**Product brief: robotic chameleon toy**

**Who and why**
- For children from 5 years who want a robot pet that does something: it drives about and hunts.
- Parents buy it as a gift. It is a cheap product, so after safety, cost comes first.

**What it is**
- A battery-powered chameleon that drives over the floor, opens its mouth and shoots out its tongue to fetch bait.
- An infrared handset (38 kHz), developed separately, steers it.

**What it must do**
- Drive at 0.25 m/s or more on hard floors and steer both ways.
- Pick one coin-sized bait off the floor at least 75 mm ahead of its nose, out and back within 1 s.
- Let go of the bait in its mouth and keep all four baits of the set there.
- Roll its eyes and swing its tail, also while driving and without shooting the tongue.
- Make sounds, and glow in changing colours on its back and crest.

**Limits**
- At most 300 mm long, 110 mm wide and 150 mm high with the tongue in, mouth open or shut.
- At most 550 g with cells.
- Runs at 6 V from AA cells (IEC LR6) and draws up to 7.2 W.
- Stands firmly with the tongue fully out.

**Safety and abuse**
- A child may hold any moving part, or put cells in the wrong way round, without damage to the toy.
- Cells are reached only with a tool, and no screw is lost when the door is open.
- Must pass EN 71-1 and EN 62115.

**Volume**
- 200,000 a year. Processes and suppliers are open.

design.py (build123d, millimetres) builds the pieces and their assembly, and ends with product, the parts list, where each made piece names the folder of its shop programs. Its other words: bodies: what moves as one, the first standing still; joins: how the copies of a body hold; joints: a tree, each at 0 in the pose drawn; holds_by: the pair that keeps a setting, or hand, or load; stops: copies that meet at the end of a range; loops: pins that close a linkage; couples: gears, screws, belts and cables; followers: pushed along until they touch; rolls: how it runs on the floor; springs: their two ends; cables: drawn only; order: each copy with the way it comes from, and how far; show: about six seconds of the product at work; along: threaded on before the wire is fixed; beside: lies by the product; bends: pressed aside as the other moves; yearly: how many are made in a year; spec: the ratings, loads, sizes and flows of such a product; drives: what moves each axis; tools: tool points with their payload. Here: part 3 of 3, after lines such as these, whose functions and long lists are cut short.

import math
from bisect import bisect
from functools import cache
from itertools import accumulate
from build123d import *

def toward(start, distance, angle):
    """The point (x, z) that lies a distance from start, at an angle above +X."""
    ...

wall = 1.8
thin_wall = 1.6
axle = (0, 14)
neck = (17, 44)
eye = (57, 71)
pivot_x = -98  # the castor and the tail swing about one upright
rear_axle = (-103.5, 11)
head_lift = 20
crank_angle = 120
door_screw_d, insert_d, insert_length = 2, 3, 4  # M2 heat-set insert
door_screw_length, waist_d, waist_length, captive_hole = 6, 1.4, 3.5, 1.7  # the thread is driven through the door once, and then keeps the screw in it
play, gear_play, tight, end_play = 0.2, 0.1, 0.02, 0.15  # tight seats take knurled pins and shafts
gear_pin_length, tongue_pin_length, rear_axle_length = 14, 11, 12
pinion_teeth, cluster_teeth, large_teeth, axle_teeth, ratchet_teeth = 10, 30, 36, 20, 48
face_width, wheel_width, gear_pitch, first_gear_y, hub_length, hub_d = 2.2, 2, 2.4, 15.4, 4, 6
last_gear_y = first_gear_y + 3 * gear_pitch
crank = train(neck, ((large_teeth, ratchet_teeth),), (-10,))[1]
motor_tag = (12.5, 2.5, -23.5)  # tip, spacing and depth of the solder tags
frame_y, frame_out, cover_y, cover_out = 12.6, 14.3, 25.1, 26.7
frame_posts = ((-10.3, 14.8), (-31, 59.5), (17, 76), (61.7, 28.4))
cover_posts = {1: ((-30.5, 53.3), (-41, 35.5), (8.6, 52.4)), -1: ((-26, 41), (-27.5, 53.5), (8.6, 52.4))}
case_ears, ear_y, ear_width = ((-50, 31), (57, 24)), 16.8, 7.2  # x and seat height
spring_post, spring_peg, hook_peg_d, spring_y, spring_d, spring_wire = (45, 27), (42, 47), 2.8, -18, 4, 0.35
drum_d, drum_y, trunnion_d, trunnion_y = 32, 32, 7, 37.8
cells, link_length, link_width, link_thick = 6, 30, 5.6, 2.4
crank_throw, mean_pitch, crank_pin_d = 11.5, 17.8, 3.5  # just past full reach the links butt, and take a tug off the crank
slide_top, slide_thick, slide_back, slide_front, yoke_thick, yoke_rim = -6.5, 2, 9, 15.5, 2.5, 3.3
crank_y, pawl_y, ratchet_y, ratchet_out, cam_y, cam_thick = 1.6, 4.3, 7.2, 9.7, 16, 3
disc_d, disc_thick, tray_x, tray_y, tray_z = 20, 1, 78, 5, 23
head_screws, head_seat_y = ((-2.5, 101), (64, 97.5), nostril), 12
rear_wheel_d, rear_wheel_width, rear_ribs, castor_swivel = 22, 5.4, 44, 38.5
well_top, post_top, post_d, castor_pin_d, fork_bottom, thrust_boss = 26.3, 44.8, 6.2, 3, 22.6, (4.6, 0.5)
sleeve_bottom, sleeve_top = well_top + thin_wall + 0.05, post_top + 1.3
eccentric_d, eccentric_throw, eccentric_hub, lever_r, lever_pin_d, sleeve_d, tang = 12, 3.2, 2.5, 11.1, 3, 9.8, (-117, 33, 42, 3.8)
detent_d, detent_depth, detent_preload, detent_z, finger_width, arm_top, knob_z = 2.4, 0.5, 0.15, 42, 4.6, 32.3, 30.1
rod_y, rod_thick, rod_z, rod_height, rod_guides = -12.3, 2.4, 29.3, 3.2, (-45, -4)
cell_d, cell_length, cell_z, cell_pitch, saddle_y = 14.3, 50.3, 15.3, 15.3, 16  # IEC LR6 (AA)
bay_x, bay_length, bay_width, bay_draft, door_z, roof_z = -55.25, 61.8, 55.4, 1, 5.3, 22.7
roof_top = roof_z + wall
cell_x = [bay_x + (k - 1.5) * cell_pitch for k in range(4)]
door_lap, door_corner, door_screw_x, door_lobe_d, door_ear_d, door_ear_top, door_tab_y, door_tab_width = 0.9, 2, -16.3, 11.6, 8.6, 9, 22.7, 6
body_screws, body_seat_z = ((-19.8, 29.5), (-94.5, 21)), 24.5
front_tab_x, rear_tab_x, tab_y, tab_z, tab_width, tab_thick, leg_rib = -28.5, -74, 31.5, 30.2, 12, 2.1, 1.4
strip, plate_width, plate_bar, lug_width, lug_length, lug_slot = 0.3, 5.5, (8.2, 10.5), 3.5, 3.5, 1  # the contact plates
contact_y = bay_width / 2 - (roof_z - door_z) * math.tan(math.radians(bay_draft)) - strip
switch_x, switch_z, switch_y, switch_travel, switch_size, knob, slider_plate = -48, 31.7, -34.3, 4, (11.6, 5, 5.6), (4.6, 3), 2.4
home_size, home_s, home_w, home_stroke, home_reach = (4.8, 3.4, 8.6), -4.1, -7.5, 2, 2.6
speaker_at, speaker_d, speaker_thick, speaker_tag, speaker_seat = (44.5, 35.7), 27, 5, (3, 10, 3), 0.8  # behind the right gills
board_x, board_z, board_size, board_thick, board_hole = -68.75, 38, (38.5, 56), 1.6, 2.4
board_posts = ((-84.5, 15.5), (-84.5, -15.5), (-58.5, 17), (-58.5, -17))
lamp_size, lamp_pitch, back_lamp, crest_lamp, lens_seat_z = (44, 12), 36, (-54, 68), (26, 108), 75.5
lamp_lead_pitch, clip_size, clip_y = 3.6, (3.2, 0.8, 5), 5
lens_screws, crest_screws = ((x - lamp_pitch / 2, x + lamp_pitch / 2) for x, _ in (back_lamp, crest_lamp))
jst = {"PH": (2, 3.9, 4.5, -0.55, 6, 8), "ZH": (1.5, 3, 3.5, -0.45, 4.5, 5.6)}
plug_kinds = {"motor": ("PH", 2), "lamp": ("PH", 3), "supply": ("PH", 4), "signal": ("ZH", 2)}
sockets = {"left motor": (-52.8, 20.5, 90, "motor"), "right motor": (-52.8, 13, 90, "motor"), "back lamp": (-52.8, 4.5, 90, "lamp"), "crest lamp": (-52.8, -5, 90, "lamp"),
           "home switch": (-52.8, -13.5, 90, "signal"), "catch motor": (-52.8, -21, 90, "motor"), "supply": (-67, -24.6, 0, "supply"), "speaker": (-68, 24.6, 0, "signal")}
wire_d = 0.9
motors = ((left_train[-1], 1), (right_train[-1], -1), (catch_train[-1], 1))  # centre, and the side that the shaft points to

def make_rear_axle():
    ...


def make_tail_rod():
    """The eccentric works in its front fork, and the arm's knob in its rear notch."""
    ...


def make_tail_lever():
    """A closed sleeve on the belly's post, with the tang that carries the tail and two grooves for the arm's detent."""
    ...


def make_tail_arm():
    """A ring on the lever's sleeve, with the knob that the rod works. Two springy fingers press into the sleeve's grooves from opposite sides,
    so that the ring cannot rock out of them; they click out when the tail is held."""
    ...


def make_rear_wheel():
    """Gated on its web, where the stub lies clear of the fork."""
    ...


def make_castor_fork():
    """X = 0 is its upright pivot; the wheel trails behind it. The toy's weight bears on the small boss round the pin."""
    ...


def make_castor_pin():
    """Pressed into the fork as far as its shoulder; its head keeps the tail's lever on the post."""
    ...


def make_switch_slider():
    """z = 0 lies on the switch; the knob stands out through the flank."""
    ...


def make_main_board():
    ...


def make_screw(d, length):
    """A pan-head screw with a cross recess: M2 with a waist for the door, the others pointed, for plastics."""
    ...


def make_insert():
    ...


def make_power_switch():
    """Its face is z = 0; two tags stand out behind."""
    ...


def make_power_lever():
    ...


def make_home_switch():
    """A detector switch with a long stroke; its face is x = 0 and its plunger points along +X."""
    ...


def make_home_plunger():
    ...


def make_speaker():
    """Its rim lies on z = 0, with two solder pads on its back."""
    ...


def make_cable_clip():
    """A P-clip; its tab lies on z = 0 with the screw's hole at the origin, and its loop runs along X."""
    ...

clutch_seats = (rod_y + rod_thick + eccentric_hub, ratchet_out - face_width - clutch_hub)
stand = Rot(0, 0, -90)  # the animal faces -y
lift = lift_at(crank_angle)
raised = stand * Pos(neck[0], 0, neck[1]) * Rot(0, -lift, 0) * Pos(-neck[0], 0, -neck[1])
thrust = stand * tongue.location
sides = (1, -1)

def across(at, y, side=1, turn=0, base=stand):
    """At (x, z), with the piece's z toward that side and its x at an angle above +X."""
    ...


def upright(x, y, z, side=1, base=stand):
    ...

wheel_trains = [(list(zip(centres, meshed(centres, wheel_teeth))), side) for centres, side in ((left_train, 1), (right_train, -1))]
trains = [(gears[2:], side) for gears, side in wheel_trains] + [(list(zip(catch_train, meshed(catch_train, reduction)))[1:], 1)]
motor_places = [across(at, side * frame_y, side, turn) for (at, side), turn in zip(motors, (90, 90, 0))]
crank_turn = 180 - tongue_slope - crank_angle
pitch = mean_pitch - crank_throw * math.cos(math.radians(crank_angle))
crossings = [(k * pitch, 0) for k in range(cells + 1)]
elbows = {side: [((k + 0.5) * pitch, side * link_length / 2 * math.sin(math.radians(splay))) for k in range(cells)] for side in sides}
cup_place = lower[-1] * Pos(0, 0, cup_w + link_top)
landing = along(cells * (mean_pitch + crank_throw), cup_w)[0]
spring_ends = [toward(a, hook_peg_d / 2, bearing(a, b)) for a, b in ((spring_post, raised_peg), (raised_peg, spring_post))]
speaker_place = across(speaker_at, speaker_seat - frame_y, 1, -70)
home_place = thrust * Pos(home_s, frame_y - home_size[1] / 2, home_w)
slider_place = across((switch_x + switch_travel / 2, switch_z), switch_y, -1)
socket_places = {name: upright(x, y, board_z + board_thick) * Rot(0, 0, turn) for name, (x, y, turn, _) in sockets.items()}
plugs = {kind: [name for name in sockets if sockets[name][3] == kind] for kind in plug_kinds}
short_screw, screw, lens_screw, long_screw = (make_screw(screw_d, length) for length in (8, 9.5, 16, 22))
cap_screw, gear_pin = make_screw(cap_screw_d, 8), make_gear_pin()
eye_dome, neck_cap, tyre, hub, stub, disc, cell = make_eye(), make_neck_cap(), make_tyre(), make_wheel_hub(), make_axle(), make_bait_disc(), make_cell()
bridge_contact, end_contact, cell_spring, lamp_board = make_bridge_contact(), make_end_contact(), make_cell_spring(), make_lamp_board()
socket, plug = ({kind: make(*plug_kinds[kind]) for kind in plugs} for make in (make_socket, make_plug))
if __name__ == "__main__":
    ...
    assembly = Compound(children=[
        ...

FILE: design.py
        stand * make_tail_rod(),  # Tail rod-1
        upright(pivot_x, 0, 0) * make_tail_lever(),  # Tail lever-1
        upright(pivot_x, 0, 0) * make_tail_arm(),  # Tail arm-1
        upright(pivot_x, 0, 0) * make_castor_fork(),  # Castor fork-1
        upright(pivot_x, 0, sleeve_top + play) * make_castor_pin(),  # Castor pin-1
        across(rear_axle, 0) * make_rear_wheel(),  # Rear wheel-1
        across(rear_axle, -rear_axle_length / 2) * make_rear_axle(),  # Rear axle-1
        *[across((x, cell_z), side * (contact_y - cell_length), side) * cell for x, side in zip(cell_x, sides * 2)],  # Cell
        *[upright(x + cell_pitch / 2, 0, roof_top) * Rot(0, 0, turn) * bridge_contact for x, turn in zip(cell_x, (0, 180, 0))],  # Bridge contact
        *[upright(x, 0, roof_top) * Rot(0, 0, 180) * end_contact for x in cell_x[::3]],  # End contact
        *[across((x, cell_z), -side * contact_y, side) * cell_spring for x, side in zip(cell_x, sides * 2)],  # Cell spring
        speaker_place * make_speaker(),  # Speaker-1
        across((switch_x, switch_z), switch_y, -1) * make_power_switch(),  # Power switch-1
        slider_place * make_power_lever(),  # Power lever-1
        slider_place * make_switch_slider(),  # Switch slider-1
        home_place * make_home_switch(),  # Home switch-1
        home_place * make_home_plunger(),  # Home plunger-1
        upright(board_x, 0, board_z) * make_main_board(),  # Main board-1
        upright(back_lamp[0], 0, back_lamp[1] - board_thick) * lamp_board,  # Lamp board-1
        upright(crest_lamp[0], 0, crest_lamp[1] - board_thick, base=raised) * lamp_board,  # Lamp board-2
        *[socket_places[name] * socket["motor"] for name in plugs["motor"]],  # Socket
        *[socket_places[name] * plug["motor"] for name in plugs["motor"]],  # Plug
        *[socket_places[name] * socket["lamp"] for name in plugs["lamp"]],  # Lamp socket
        *[socket_places[name] * plug["lamp"] for name in plugs["lamp"]],  # Lamp plug
        socket_places["supply"] * socket["supply"],  # Supply socket-1
        socket_places["supply"] * plug["supply"],  # Supply plug-1
        *[socket_places[name] * socket["signal"] for name in plugs["signal"]],  # Signal socket
        *[socket_places[name] * plug["signal"] for name in plugs["signal"]],  # Signal plug
        *[upright(x, side * ear_y, z + wall + 0.02) * short_screw for x, z in case_ears for side in sides],  # Case screw
        *[upright(x, y, board_z + board_thick) * screw for x, y in board_posts],  # Board screw
        upright(crest_screws[0], 0, crest_lamp[1] - board_thick, base=raised) * make_cable_clip(),  # Cable clip-1
        *[upright(x, 0, crest_lamp[1] - board_thick - under, -1, raised) * screw for x, under in zip(crest_screws, (clip_size[1], 0))],  # Crest screw
        upright(door_screw_x, 0, door_ear_top, -1) * make_insert(),  # Insert-1
        upright(door_screw_x, 0, door_ear_top - thin_wall, -1) * make_screw(door_screw_d, door_screw_length),  # Door screw-1
        *[across(at, side * cover_out, side) * screw for side in sides for at in cover_posts[side]],  # Cover screw
        *[upright(x, side * tab_y, tab_z + tab_thick + 0.01) * screw for x in (front_tab_x, rear_tab_x) for side in sides],  # Leg screw
        *[upright(x, side * y, body_seat_z, -1) * screw for x, y in body_screws for side in sides],  # Body screw
        *[upright(x, 0, back_lamp[1] - board_thick, -1) * lens_screw for x in lens_screws],  # Lens screw
        *[across(at, -frame_out, -1) * long_screw for at in frame_posts],  # Frame screw
        *[across(at, -head_seat_y, -1, base=raised) * long_screw for at in head_screws],  # Head screw
        *[across(neck, side * (trunnion_y + thin_wall), side) * cap_screw for side in sides],  # Cap screw
        *[upright(x, y, z) * disc for x, y, z in ((landing, 0, 0), (landing - disc_d, -2 * disc_d, 0), (tray_x, 0, tray_z), (tray_x, 0, tray_z + disc_thick))],  # Bait disc
    ])


def spot(x, y, z, base=stand):
    return list((base * Pos(x, y, z)).position)

def way(x, y, z, base=stand):
    return list((base * Pos(x, y, z)).position - base.position)


def copies(piece, *numbers):
    return [f"{piece}-{n}" for n in numbers]


def made(material, finish, *names, **more):
    return {name: {"folder": name.lower().replace(" ", "_"), "material": material, "finish": finish, **more} for name in names}


def bought(what, *names, **more):
    return {name: {"bought": what, **more} for name in names}


def hinge(name, on, at, y=0, base=stand, **more):
    """A crosswise hinge that moves the body of the same name; it turns forward and down."""
    return {"name": name, "type": "hinge", "on": on, "moves": name, "at": spot(at[0], y, at[1], base), "axis": way(0, 1, 0), **more}


def pivot(name, on, at):
    return {"name": name, "type": "hinge", "on": on, "moves": name, "at": spot(*at, 0, thrust), "axis": way(0, 0, 1, thrust)}


def mesh(follows, drive, between, teeth):
    return {"follows": follows, "drive": drive, "ratio": -teeth[1] / teeth[0], "between": between}


def put(*names, way_in=None, travel=30, **more):
    return {"put": [n for name in names for n in ([name] if isinstance(name, str) else name)], **({"from": way_in, "travel": travel} if way_in else {}), **more}


up, down, left, right, above, below = way(0, 0, 1), way(0, 0, -1), way(0, 1, 0), way(0, -1, 0), way(0, 0, 1, thrust), way(0, 0, -1, thrust)
train_names = ("left", "right", "catch")
train_outputs = (("left idler", "Idler gear-1"), ("right idler", "Idler gear-2"), ("neck shaft", "Neck gear-1"))
lower_names = ["Root link-1", *copies("Lower link", *range(1, cells)), "Tip link-1"]
upper_names = ["Short link-1", *copies("Upper link", *range(1, cells)), "Short link-2"]
# The pins that are fast in each lower link: at its left elbow, its right elbow and its crossing
link_pins = [copies("Link pin", *[k + 1] * (k < cells), *[cells + k] * (k > 0), *[2 * cells + k - 1] * (k > 1)) + ["Tongue pin-1", "Slider pin-1"][k:k + 1] for k in range(cells + 1)]
gear_pins = {1: copies("Gear pin", *range(1, 8)), -1: copies("Gear pin", *range(8, 12))}
contact_names = ["End contact-1", *copies("Bridge contact", 1, 2, 3), "End contact-2"]  # from minus to plus; each but the last carries a spring
socket_pieces = {"motor": "Socket", "lamp": "Lamp socket", "supply": "Supply socket", "signal": "Signal socket"}
plug_pieces = {"motor": "Plug", "lamp": "Lamp plug", "supply": "Supply plug", "signal": "Signal plug"}
socket_names, plug_names = ([name for kind in plugs for name in copies(pieces[kind], *range(1, len(plugs[kind]) + 1))] for pieces in (socket_pieces, plug_pieces))
leg_names = ["Left front leg-1", "Right front leg-1", "Left rear leg-1", "Right rear leg-1"]
white, orange = "#f7f7f5 plastic", "#f59a1e plastic"
tail_swing = math.degrees(math.asin(eccentric_throw / lever_r))


def lead(name, route, terminals, arrival, colours, body_name="trunk", base=stand, aside=0):
    """Wires from one plug, so many pins aside from its middle: up out of it, side by side along the route, and each onto its terminal. A point with a fourth entry lies in the head."""
    socket_pitch, _, _, offset, _, plug_top = jst[plug_kinds[sockets[name][3]][0]]
    plug_place, wires = socket_places[name] * Pos(aside * socket_pitch, offset, 0), []
    centre = [Vector(spot(0, 0, plug_top, plug_place)), *[Vector(spot(*p[:3], raised if p[3:] else stand)) for p in route], sum((Vector(spot(*p, base)) for p in terminals), Vector()) / len(terminals)]
    for k, (terminal, colour) in enumerate(zip(terminals, colours)):
        step, beside = k - (len(terminals) - 1) / 2, Vector(way(1, 0, 0, plug_place))
        points = [["trunk", spot(step * socket_pitch, 0, plug_top, plug_place), up]]
        for before, here, after, p in zip(centre, centre[1:], centre[2:], route):
            heading = ((here - before).normalized() + (after - here).normalized()).normalized()
            beside = (beside - heading * beside.dot(heading)).normalized()
            points.append(["head" if p[3:] else "trunk", list(here + beside * step * (wire_d + 0.1)), list(heading)])
        wires.append({"d": wire_d, "finish": f"{colour} plastic", "through": points + [[body_name, spot(*terminal, base), way(*arrival, base)]]})
    return wires


def motor_tags(n):
    tip, spacing, depth = motor_tag
    return [spot(tip - 0.5, side * spacing, depth, stand.inverse() * motor_places[n]) for side in sides]


# Cells, 6 V 1.2 A: end contacts, pins 1 and 2 of the "supply" plug, MOSFET against reversed cells, 1.5 A resettable fuse, and by pins 3 and 4 the slide switch, which cuts all drives.
# Motor rail, 6 V: two TB6612 bridges, 1.2 A a channel against 0.8 A stalled, feed the "left motor", "right motor" and "catch motor" leads; a transistor feeds the "speaker" lead.
# Each wheel motor draws 0.3 A through a resettable fuse of its own, which holds 0.35 A and trips at 0.7 A when the wheel is held. The catch motor's clutch slips before it stalls.
# One bridge drives both wheel motors, and is fed through a 0.1 ohm shunt with an amplifier. At 0.65 A the controller slows them, and after 0.5 s at this limit it stops them.
# The controller also stops the wheels during a shot, and dims the lamps to 0.15 A with the logic when eyes and tail move while the toy drives.
# Among leads with the same plug, one wire of each has its own colour, which is printed beside its socket.
# Logic rail, 5 V 0.4 A from a low-dropout regulator, and 0.3 V under the cells once they sag: controller, infrared receiver, and the "back lamp" and "crest lamp" leads. The "home switch" lead goes to an input; the controller stops the catch motor there, or after 2 s.
twin, triple = ("red", "black"), ("red", "yellow", "black")
cables = [
    *lead("left motor", ((-53, 15.5, 54.5), (-52, 7, 58), (-44, -4, 62)), motor_tags(0)[::-1], (0.2, -0.7, -1.1), twin),
    *lead("right motor", ((-51, 11.5, 57), (-42, 10.5, 63), (-31, 10.5, 65)), motor_tags(1), (0.5, 0, -1), ("yellow", "black")),
    *lead("catch motor", ((-51.5, -18, 58), (-44, -11, 65), (-31, -9.5, 65), (-12, -7, 64.8), (0, -6.5, 64), (7, -10.5, 63)), motor_tags(2), (-0.8, 0, -1), ("white", "black")),
    *lead("home switch", ((-52, -11, 56), (-48.5, -2, 63), (-41, 5, 63.8), (-31, 6, 64), (-12, 7, 64.8), (0, 7, 64.5), (6.5, 8, 62.8)),
          [spot(-home_size[0] - 1.5, 0, z, stand.inverse() * home_place) for z in (2.5, -2.5)], (0.8, 0.4, 1), ("white", "black")),
    *lead("back lamp", ((-55, 5, 54), (-64, 14, 56), (-78, 16, 55), (-89, 8, 54), (-90, -6, 54), (-80, -15, 55), (-66, -12, 57), (-58, -3, 60)),  # a loop, to plug in with the back lifted
          [(back_lamp[0], side * lamp_lead_pitch, back_lamp[1] - board_thick) for side in (-1, 0, 1)], (0.6, 0, 1), triple),
    *lead("crest lamp", ((-50, -4.5, 54.5), (-43, -4.5, 59), (-35, -4.8, 63), (-24, -3.5, 64.8), (-12, -1.5, 65), (0, 0, 64), (7, 0, 62.8), (12, 0, 67.5), (9, 1, 77),
                         (2, 4, 92, "head"), (2.5, 5, 100.5, "head"), (6, clip_y, 104, "head"), (10, clip_y, 104, "head"), (16, 3.5, 102, "head"), (20.5, 1.5, 101.5, "head")),
          [(crest_lamp[0], side * lamp_lead_pitch, crest_lamp[1] - board_thick) for side in (-1, 0, 1)], (0.2, -0.1, 1), ("red", "white", "black"), "head", raised),
    *lead("supply", ((-61.5, -29.8, 53), (-60.5, -35, 46.5), (-59, -29, 35.5), (-53.5, -22, 33)), [(switch_x + x, switch_y + switch_size[1] + 2, switch_z) for x in (3, 0)], (0.1, -1, -0.2), ("red", "red"), aside=1),
    *lead("supply", ((-68.5, -30.5, 54), (-63, -32.5, 50), (-66.5, -31, 38), (-66.5, -28.5, 34.5)), [(x, lug_length / 2 - contact_y, roof_top + strip) for x in cell_x[::-3]], (0, 0.2, -1), twin, aside=-1),
    *lead("speaker", ((-66.5, 29.2, 53), (-66.5, 34.2, 46), (-66, 28.5, 35), (-65, 14, 30), (-58, 0, 27.5), (-45, -5.5, 27), (-4, -6, 27), (15, -6, 28), (28, -6.5, 30)),
          [spot(side * speaker_tag[0], *speaker_tag[1:], stand.inverse() * speaker_place) for side in sides], (1, -0.8, 0.2), twin),
]

product = {
    "name": "Robot chameleon",
    "yearly": 200000,
    "pieces": {
        **made("ABS", white, "Belly", "Back", "Battery door", "Left front leg", "Right front leg", "Left rear leg", "Right rear leg", "Left tail", "Right tail", "Left head", "Right head",
               "Eye", "Neck cap", "Wheel hub", "Castor fork", "Switch slider", "Tail lever"),
        **made("ABS", "black plastic", "Left frame", "Right frame", "Left cover", "Right cover"),  # their bores are greased, and no shaft turns in them above 250 rpm
        **made("PC", "#1ba6ee plastic", "Crest", "Back lens"),
        **made("acetal (POM)", orange, "Root link", "Lower link", "Tip link", "Short link", "Upper link", "Magnet cup"),
        **made("acetal (POM)", "white plastic", "Cluster gear", "Axle gear", "Ratchet gear", "Cam", "Crank", "Clutch dog", "Eccentric", "Neck pulley", "Eye pulley"),
        **made("acetal (POM)", "white plastic", "Pawl spring", "Tail arm", flexible=True),
        **made("acetal (POM)", "black plastic", "Rear wheel"),
        **made("PA6", "white plastic", "Motor pinion", "Tail rod"),
        **made("PA6-GF30", "white plastic", "Idler gear", "Neck gear", "Clutch gear"),
        **made("PA6", "black plastic", "Slider"),
        **made("TPE", "black rubber", "Tyre"),
        **made("cold-heading steel C10C", "nickel", "Axle", "Crank shaft", "Neck shaft", "Eye shaft", "Slider pin", "Castor pin", "Gear pin", "Tongue pin", "Rear axle"),
        **made("cold-heading steel C10C", "nickel", "Link pin", set=True),
        **made("steel DC01", "nickel", "Bridge contact", "End contact", set=True),
        **made("steel DC01", "zinc steel", "Bait disc"),
        **made("spring steel", "steel", "Head spring", "Clutch spring"),
        **made("spring steel", "nickel", "Cell spring"),
        **made("FR4", "green", "Main board", "Lamp board"),
        **bought("brushed DC motor, size 130, knurled shaft, 6 V, 11500 rpm, 0.8 A stalled", "Motor", finish="zinc steel", material="steel", grams=17),
        **bought("brushed DC motor, size 130, knurled shaft, 6 V, 11500 rpm, 0.8 A stalled", "Motor shaft", finish="steel", material="steel", grams=0.8),
        **bought("slide switch, 4 mm travel, 6 V 2 A", "Power switch", finish="zinc steel", grams=0.7),
        **bought("slide switch, 4 mm travel, 6 V 2 A", "Power lever", finish="black plastic", grams=0.1),
        **bought("detector switch, 2 mm stroke, 5 V 10 mA", "Home switch", finish="black plastic", grams=0.3),
        **bought("detector switch, 2 mm stroke, 5 V 10 mA", "Home plunger", finish="red plastic", grams=0.02),
        **bought("speaker 27 mm, 8 ohm 0.5 W", "Speaker", finish="black plastic", grams=6),
        **bought("round rubber belt 1.5 x 125", "Belt", finish="black rubber", material="rubber NBR", grams=0.3),  # stretched 7% on its pulleys
        **bought("JST B2B-PH-K socket", "Socket", finish="white plastic", material="PA6", grams=0.15),
        **bought("JST PHR-2 plug", "Plug", finish="white plastic", material="PA6", grams=0.15),
        **bought("JST B3B-PH-K socket", "Lamp socket", finish="white plastic", material="PA6", grams=0.2),
        **bought("JST PHR-3 plug", "Lamp plug", finish="white plastic", material="PA6", grams=0.2),
        **bought("JST B4B-PH-K socket", "Supply socket", finish="white plastic", material="PA6", grams=0.25),
        **bought("JST PHR-4 plug", "Supply plug", finish="white plastic", material="PA6", grams=0.25),
        **bought("JST B2B-ZR socket", "Signal socket", finish="white plastic", material="PA6", grams=0.08),
        **bought("JST ZHR-2 plug", "Signal plug", finish="white plastic", material="PA6", grams=0.08),
        **bought("nylon P-clip 3.2 mm", "Cable clip", finish="white plastic", material="PA6", grams=0.1),
        **bought("CELL AA", "Cell", grams=23),
        **bought("MAGNET 6x2", "Magnet"),
        **bought("INSERT M2x4", "Insert"),
        **bought("captive pan-head screw M2 x 6, waisted", "Door screw", finish="nickel", material="steel", grams=0.2,
                 threads=[{"male": True, "d": door_screw_d, "pitch": 0.4, "from": [0, 0, -waist_length], "to": [0, 0, -door_screw_length]}]),
        **bought("TAPPING 2.2x8", "Case screw"),
        **bought("TAPPING 2.2x9.5", "Board screw", "Crest screw", "Cover screw", "Leg screw", "Body screw"),
        **bought("TAPPING 2.2x16", "Lens screw"),
        **bought("TAPPING 2.2x22", "Frame screw", "Head screw"),
        **bought("TAPPING 2.6x8", "Cap screw"),
    },
    "bodies": {
        "trunk": ["Belly-1"],
        **{f"{name} wheel": [f"{piece}-{n}" for piece in ("Axle", "Axle gear", "Wheel hub", "Tyre")] for n, name in enumerate(train_names[:2], 1)},
        **{body_name: [gear] for body_name, gear in train_outputs[:2]},
        **{f"{name} gear {k}": copies("Cluster gear", 3 * n + k) for n, name in enumerate(train_names) for k in (1, 2, 3)},
        **{f"{name} rotor": [f"Motor shaft-{n}", f"Motor pinion-{n}"] for n, name in enumerate(train_names, 1)},
        "neck shaft": ["Neck shaft-1", "Neck gear-1", "Clutch dog-1", "Clutch gear-1", "Clutch spring-1", "Eccentric-1", "Neck pulley-1"],
        "catch": ["Ratchet gear-1"],
        "crank": ["Crank shaft-1", "Crank-1", "Pawl spring-1", "Cam-1"],
        "slider": ["Slider-1"],
        **{f"lower link {k}": [name, *link_pins[k], *["Magnet cup-1", "Magnet-1"] * (k == cells)] for k, name in enumerate(lower_names)},
        **{f"upper link {k}": [name] for k, name in enumerate(upper_names)},
        "head": ["Left head-1", "Right head-1", "Crest-1", "Lamp board-2", "Cable clip-1", "Belt-1", *copies("Crest screw", 1, 2), *copies("Head screw", 1, 2, 3)],
        "eyes": ["Eye shaft-1", "Eye pulley-1", "Eye-1", "Eye-2"],
        "tail rod": ["Tail rod-1"],
        "tail": ["Tail lever-1", "Tail arm-1", "Left tail-1", "Right tail-1"],
        "castor": ["Castor fork-1", "Castor pin-1", "Rear axle-1"],
        "rear wheel": ["Rear wheel-1"],
        "power": ["Power lever-1", "Switch slider-1"],
        "home": ["Home plunger-1"],
    },
    "joins": [
        *[[f"{piece}-{n}", f"Axle-{n}", "press"] for piece in ("Axle gear", "Wheel hub") for n in (1, 2)],
        *[[f"Tyre-{n}", f"Wheel hub-{n}", "press"] for n in (1, 2)],
        *[[f"Motor pinion-{n}", f"Motor shaft-{n}", "press"] for n in (1, 2, 3)],
        *[[pin, half, "press"] for side, half in zip(sides, ("Left frame-1", "Right frame-1")) for pin in gear_pins[side]],
        *[[name, "Neck shaft-1", "press"] for name in ("Neck gear-1", "Clutch dog-1", "Eccentric-1", "Neck pulley-1")],
        *[[name, "Crank shaft-1", "press"] for name in ("Crank-1", "Cam-1")],
        *[[name, "Eye shaft-1", "press"] for name in ("Eye pulley-1", "Eye-1", "Eye-2")],
        *[[pin, name, "stake" if pin.startswith("Link") else "press"] for name, pins in zip(lower_names, link_pins) for pin in pins],
        ["Pawl spring-1", "Crank-1", "press"], ["Magnet cup-1", "Tip link-1", "weld"],
        *[[name, "Castor fork-1", "press"] for name in ("Castor pin-1", "Rear axle-1")],
        ["Left tail-1", "Right tail-1", "glue"], ["Tail lever-1", "Left tail-1", "glue"], ["Tail lever-1", "Right tail-1", "glue"],
        ["Tail arm-1", "Tail lever-1", "snap"],  # also an overload detent: above 13 N mm the arm turns on the sleeve, and it clicks back in at the middle
        ["Insert-1", "Belly-1", "press"],  # melted in
        *[[name, "Belly-1", "stake"] for name in contact_names], *[[f"Cell spring-{n}", name, "solder"] for n, name in enumerate(contact_names[:-1], 1)],
        ["Speaker-1", "Right frame-1", "glue"], ["Power switch-1", "Belly-1", "glue"], ["Switch slider-1", "Power lever-1", "press"], ["Home switch-1", "Left frame-1", "glue"],
        *[[name, "Main board-1", "solder"] for name in socket_names],
        *[[a, b, "press"] for a, b in zip(plug_names, socket_names)],
        ["Bait disc-3", "Belly-1", "rests"], ["Bait disc-4", "Bait disc-3", "rests"],
    ],
    "joints": [
        *[hinge(f"{name} wheel", "trunk", axle, side * last_gear_y) for name, side in zip(train_names, sides)],
        *[hinge(f"{name} idler", "trunk", gears[1][0], side * last_gear_y) for name, (gears, side) in zip(train_names, wheel_trains)],
        *[hinge(f"{name} gear {k}", "trunk", gears[3 - k][0], side * (first_gear_y + k * gear_pitch)) for name, (gears, side) in zip(train_names, trains) for k in (1, 2, 3)],
        *[hinge(f"{name} rotor", "trunk", at) for name, (at, _) in zip(train_names, motors)],
        hinge("neck shaft", "trunk", neck),
        hinge("catch", "trunk", crank, ratchet_y),
        hinge("crank", "catch", crank, ratchet_y, holds_by=["Pawl spring-1", "Ratchet gear-1"]),  # a one-way clutch, locked forward and free backward
        {"name": "slider", "type": "slide", "on": "trunk", "moves": "slider", "at": spot(pitch, 0, slide_top, thrust), "axis": way(1, 0, 0, thrust),
         "range": [mean_pitch - crank_throw - pitch, mean_pitch + crank_throw - pitch]},
        pivot("lower link 0", "trunk", crossings[0]), pivot("upper link 0", "lower link 0", crossings[0]),
        pivot("lower link 1", "slider", crossings[1]), pivot("upper link 1", "lower link 1", crossings[1]),
        *[pivot(f"{a} link {k + 1}", f"{b} link {k}", elbows[side][k]) for k in range(1, cells) for a, b, side in (("lower", "upper", -1), ("upper", "lower", 1))],
        hinge("head", "trunk", neck, range=[lift - head_lift, lift]),  # the cam's stroke; a hand moves it a little further each way, to its stops
        hinge("eyes", "head", eye, base=raised),
        {"name": "tail rod", "type": "slide", "on": "trunk", "moves": "tail rod", "at": spot(rod_guides[0], rod_y, rod_z), "axis": way(1, 0, 0), "range": [-eccentric_throw, eccentric_throw]},
        {"name": "tail", "type": "hinge", "on": "trunk", "moves": "tail", "at": spot(pivot_x, 0, tang[1]), "axis": up, "range": [-tail_swing, tail_swing]},
        {"name": "castor", "type": "hinge", "on": "trunk", "moves": "castor", "at": spot(pivot_x, 0, well_top), "axis": up, "range": [-castor_swivel, castor_swivel]},
        hinge("rear wheel", "castor", rear_axle),
        {"name": "power", "type": "slide", "on": "trunk", "moves": "power", "at": spot(switch_x, switch_y, switch_z), "axis": way(1, 0, 0), "range": [-switch_travel, 0],
         "holds_by": ["Power lever-1", "Power switch-1"]},
        {"name": "home", "type": "slide", "on": "trunk", "moves": "home", "at": spot(0, 0, 0, home_place), "axis": way(1, 0, 0, thrust), "range": [-home_stroke, 0]},
    ],
    "stops": [{"joint": "castor", "at": side * castor_swivel, "between": ["Castor fork-1", "Belly-1"]} for side in sides],
    "loops": [
        {"between": ["slider", "crank"], "type": "slot", "at": spot(*[c for pin in [toward(crank, crank_throw, crank_turn)] for c in (pin[0], 0, pin[1])]), "axis": left, "along": above},
        {"between": ["lower link 0", "upper link 1"], "at": spot(*elbows[1][0], 0, thrust), "axis": above},
        {"between": ["upper link 0", "lower link 1"], "at": spot(*elbows[-1][0], 0, thrust), "axis": above},
        *[{"between": [f"lower link {k}", f"upper link {k}"], "at": spot(*crossings[k], 0, thrust), "axis": above} for k in range(2, cells + 1)],
        {"between": ["tail rod", "neck shaft"], "type": "slot", "at": spot(neck[0], rod_y + rod_thick / 2, neck[1] + eccentric_throw), "axis": left, "along": up},
        {"between": ["tail rod", "tail"], "type": "slot", "at": spot(pivot_x, -lever_r, (knob_z + arm_top) / 2), "axis": up, "along": left},
    ],
    "couples": [
        *[mesh(f"{name} idler", f"{name} wheel", [f"Idler gear-{n}", f"Axle gear-{n}"], (large_teeth, axle_teeth)) for n, name in enumerate(train_names[:2], 1)],
        mesh("neck shaft", "catch", ["Clutch gear-1", "Ratchet gear-1"], (large_teeth, ratchet_teeth)),
        *[mesh(f"{name} gear 3", output, [f"Cluster gear-{3 * n + 3}", gear], (pinion_teeth, large_teeth)) for n, (name, (output, gear)) in enumerate(zip(train_names, train_outputs))],
        *[mesh(f"{name} gear {k}", f"{name} gear {k + 1}", copies("Cluster gear", 3 * n + k, 3 * n + k + 1), (pinion_teeth, cluster_teeth)) for n, name in enumerate(train_names) for k in (2, 1)],
        *[mesh(f"{name} rotor", f"{name} gear 1", [f"Motor pinion-{n + 1}", f"Cluster gear-{3 * n + 1}"], (pinion_teeth, cluster_teeth)) for n, name in enumerate(train_names)],
        {"follows": "eyes", "drive": "neck shaft", "between": ["Eye pulley-1", "Neck pulley-1"], "belt": "Belt-1"},
    ],
    "followers": [{"joint": "head", "between": ["Left head-1", "Cam-1"], "toward": 1}, {"joint": "home", "between": ["Home plunger-1", "Slider-1"], "toward": 1}],
    "springs": [{"copy": "Head spring-1", "from": ["trunk", spot(spring_ends[0][0], spring_y, spring_ends[0][1])], "to": ["head", spot(spring_ends[1][0], spring_y, spring_ends[1][1])]},
                {"copy": "Clutch spring-1", **{end: ["neck shaft", spot(neck[0], y, neck[1])] for end, y in zip(("from", "to"), clutch_seats)}}],
    "bends": [["Pawl spring-1", "Ratchet gear-1"]],
    "rolls": {"along": way(1, 0, 0), "wheels": [["left wheel", "Tyre-1"], ["right wheel", "Tyre-2"], ["rear wheel", "Rear wheel-1"]]},
    "drives": [  # a motor stalls at 2.7 mN m behind cells and bridge, and each mesh passes 90%; speeds are those at work
        *[{"joint": f"{name} wheel", "by": [f"Motor-{n}", f"Motor shaft-{n}"], "rated": 0.03, "peak": 0.085, "speed": 1130} for n, name in enumerate(train_names[:2], 1)],
        {"joint": "catch", "by": ["Motor-3", "Motor shaft-3"], "rated": 0.07, "peak": 0.115, "speed": 440},  # the clutch slips here; the motor would stall at 0.2
    ],
    "tools": [{"on": "Magnet cup-1", "at": spot(0, 0, 0, cup_place), "payload_kg": 0.003}],
    "beside": copies("Bait disc", 1, 2),
    "cables": cables,
    "order": [
        {"group": "tongue", "steps": [
            put(lower_names), put(upper_names, way_in=above), put([pin for pins in link_pins for pin in pins], way_in=above),
            put("Magnet-1", way_in=below), put("Magnet cup-1", way_in=below), put("Slider-1", way_in=below)]},
        {"group": "neck shaft", "steps": [put("Neck shaft-1"), put("Clutch dog-1", way_in=left), *[put(name, way_in=right, travel=45) for name in ("Clutch gear-1", "Clutch spring-1", "Eccentric-1")]]},
        {"group": "crank", "steps": [put("Crank-1"), put("Crank shaft-1", way_in=left), put("Pawl spring-1", way_in=left), put("Ratchet gear-1", way_in=left)]},
        {"group": "right frame", "steps": [put("Right frame-1"), put(gear_pins[-1], way_in=right), put("Speaker-1", way_in=left)]},
        {"group": "gear case", "steps": [
            put("Left frame-1"), put(gear_pins[1], way_in=left), put("Home switch-1", "Home plunger-1", way_in=right),
            *[put(f"Motor-{n}", f"Motor shaft-{n}", way_in=right, travel=45) for n in (1, 2, 3)],
            put("@neck shaft", way_in=right, travel=60), put("@crank", way_in=right, travel=60), put("Cam-1", way_in=left),  # the crank's back is still open to the press
            *[put(name, way_in=right, travel=60) for name in ("@tongue", "Tail rod-1", "@right frame")],
            put(copies("Frame screw", 1, 2, 3, 4), way_in=right),
            put(copies("Motor pinion", 1, 3), way_in=left), *[put(copies("Cluster gear", k, 6 + k), way_in=left) for k in (1, 2, 3)],
            put("Idler gear-1", "Neck gear-1", way_in=left), put("Axle gear-1", way_in=left), put("Left cover-1", way_in=left), put(copies("Cover screw", 1, 2, 3), way_in=left),
            *[put(name, way_in=right) for name in ("Motor pinion-2", *copies("Cluster gear", 4, 5, 6), "Idler gear-2", "Axle gear-2", "Neck pulley-1")],
            put("Belt-1", in_place="wound"),  # hung on the neck pulley here, and stretched over the eye pulley when that goes in
            put("Right cover-1", way_in=right), put(copies("Cover screw", 4, 5, 6), way_in=right)]},
        *[{"group": f"{name} wheel", "steps": [put(f"Wheel hub-{n}"), put(f"Tyre-{n}", way_in=out), put(f"Axle-{n}", way_in=inward)]}
          for n, name, out, inward in ((1, "left", left, right), (2, "right", right, left))],
        {"group": "castor", "steps": [put("Castor fork-1"), put("Rear wheel-1", way_in=down), put("Rear axle-1", way_in=left)]},
        {"group": "tail", "steps": [put("Tail lever-1"), put("Tail arm-1", way_in=down), put("Left tail-1", way_in=left), put("Right tail-1", way_in=right)]},
        {"group": "switch", "steps": [put("Power switch-1", "Power lever-1"), put("Switch slider-1", way_in=right)]},
        {"group": "board", "steps": [put("Main board-1"), put(socket_names, way_in=up)]},
        {"group": "back", "steps": [put("Back-1"), put("Back lens-1", way_in=up), put("Lamp board-1", way_in=down, travel=50), put(copies("Lens screw", 1, 2), way_in=down, travel=50)]},
        {"group": "crest", "steps": [put("Crest-1"), *[put(name, way_in=way(0, 0, -1, raised)) for name in ("Lamp board-2", "Cable clip-1", copies("Crest screw", 1, 2))]]},
        {"group": "eye shaft", "steps": [put("Eye shaft-1"), put("Eye pulley-1", way_in=right)]},
        *[{"group": f"contact {n}", "steps": [put(name), put(f"Cell spring-{n}", way_in=(right, left)[n % 2])]} for n, name in enumerate(contact_names[:-1], 1)],
        put("Belly-1"), put("Insert-1", way_in=down),
        *[put(name, way_in=down) for name in ("@contact 1", "@contact 2", "@contact 3", "@contact 4", contact_names[-1])], put("@switch", way_in=up),
        put("@gear case", way_in=up, travel=80), put(copies("Case screw", 1, 2, 3, 4), way_in=up, travel=60),
        put("@left wheel", way_in=left), put("@right wheel", way_in=right),
        put("@tail", way_in=up), put("@castor", way_in=down), put("Castor pin-1", way_in=up),
        put(leg_names, way_in=up, travel=50), put(copies("Leg screw", 1, 2, 3, 4), way_in=up),
        put("@board", way_in=up), put(copies("Board screw", 1, 2, 3, 4), way_in=up), put(plug_names, way_in=up),
        put("@back", path=[way(0, 0, 5), way(5, 0, 15), way(0, 0, 60)]), put(copies("Body screw", 1, 2, 3, 4), way_in=down),
        put("Right head-1", way_in=right, travel=50), put("Head spring-1", path=[way(6, 0, 0), way(0, 0, 40), way(0, 60, 0)]),  # hooked on both pegs while the left side is open
        put("@eye shaft", way_in=left, travel=100), put("@crest", way_in=left),
        put("Left head-1", way_in=left, travel=50), put(copies("Head screw", 1, 2, 3), way_in=right, travel=40),
        put("Eye-1", "Neck cap-1", way_in=left), put("Eye-2", "Neck cap-2", way_in=right), put("Cap screw-1", way_in=left), put("Cap screw-2", way_in=right),
        put(copies("Cell", 1, 2, 3, 4), way_in=down),
        put("Battery door-1", turn={"at": spot(bay_x - bay_length / 2 - door_lap, 0, door_z + wall), "axis": left, "angle": 20}, path=[way(4, 0, -1.5), way(0, 0, -20)]),
        put("Door screw-1", way_in=down),
        *[put(name, path=[way(0, 0, rise), way(24, 0, 0), way(0, 50, 0)]) for name, rise in (("Bait disc-3", 10), ("Bait disc-4", 9))], put(copies("Bait disc", 1, 2), way_in=up, travel=5),
    ],
    "show": [
        {"light": True, "move": {"catch": 360 - crank_angle, "crank": 0}, "seconds": 0.8},
        {"move": {"roll": -160, "catch": -crank_angle, "crank": 360}, "seconds": 1.4},
        {"move": {"roll": 0, "catch": -360 - crank_angle, "crank": 720}, "seconds": 1.4},
        {"move": {"catch": -crank_angle, "crank": 720}, "seconds": 1.6},
        {"move": {"catch": 0, "crank": 720}, "seconds": 0.6},
    ],
    "spec": {"size": [None, 100, 130], "grams": 500, "volts": 6, "watts": 7.2},  # 270 long with the tongue in
}
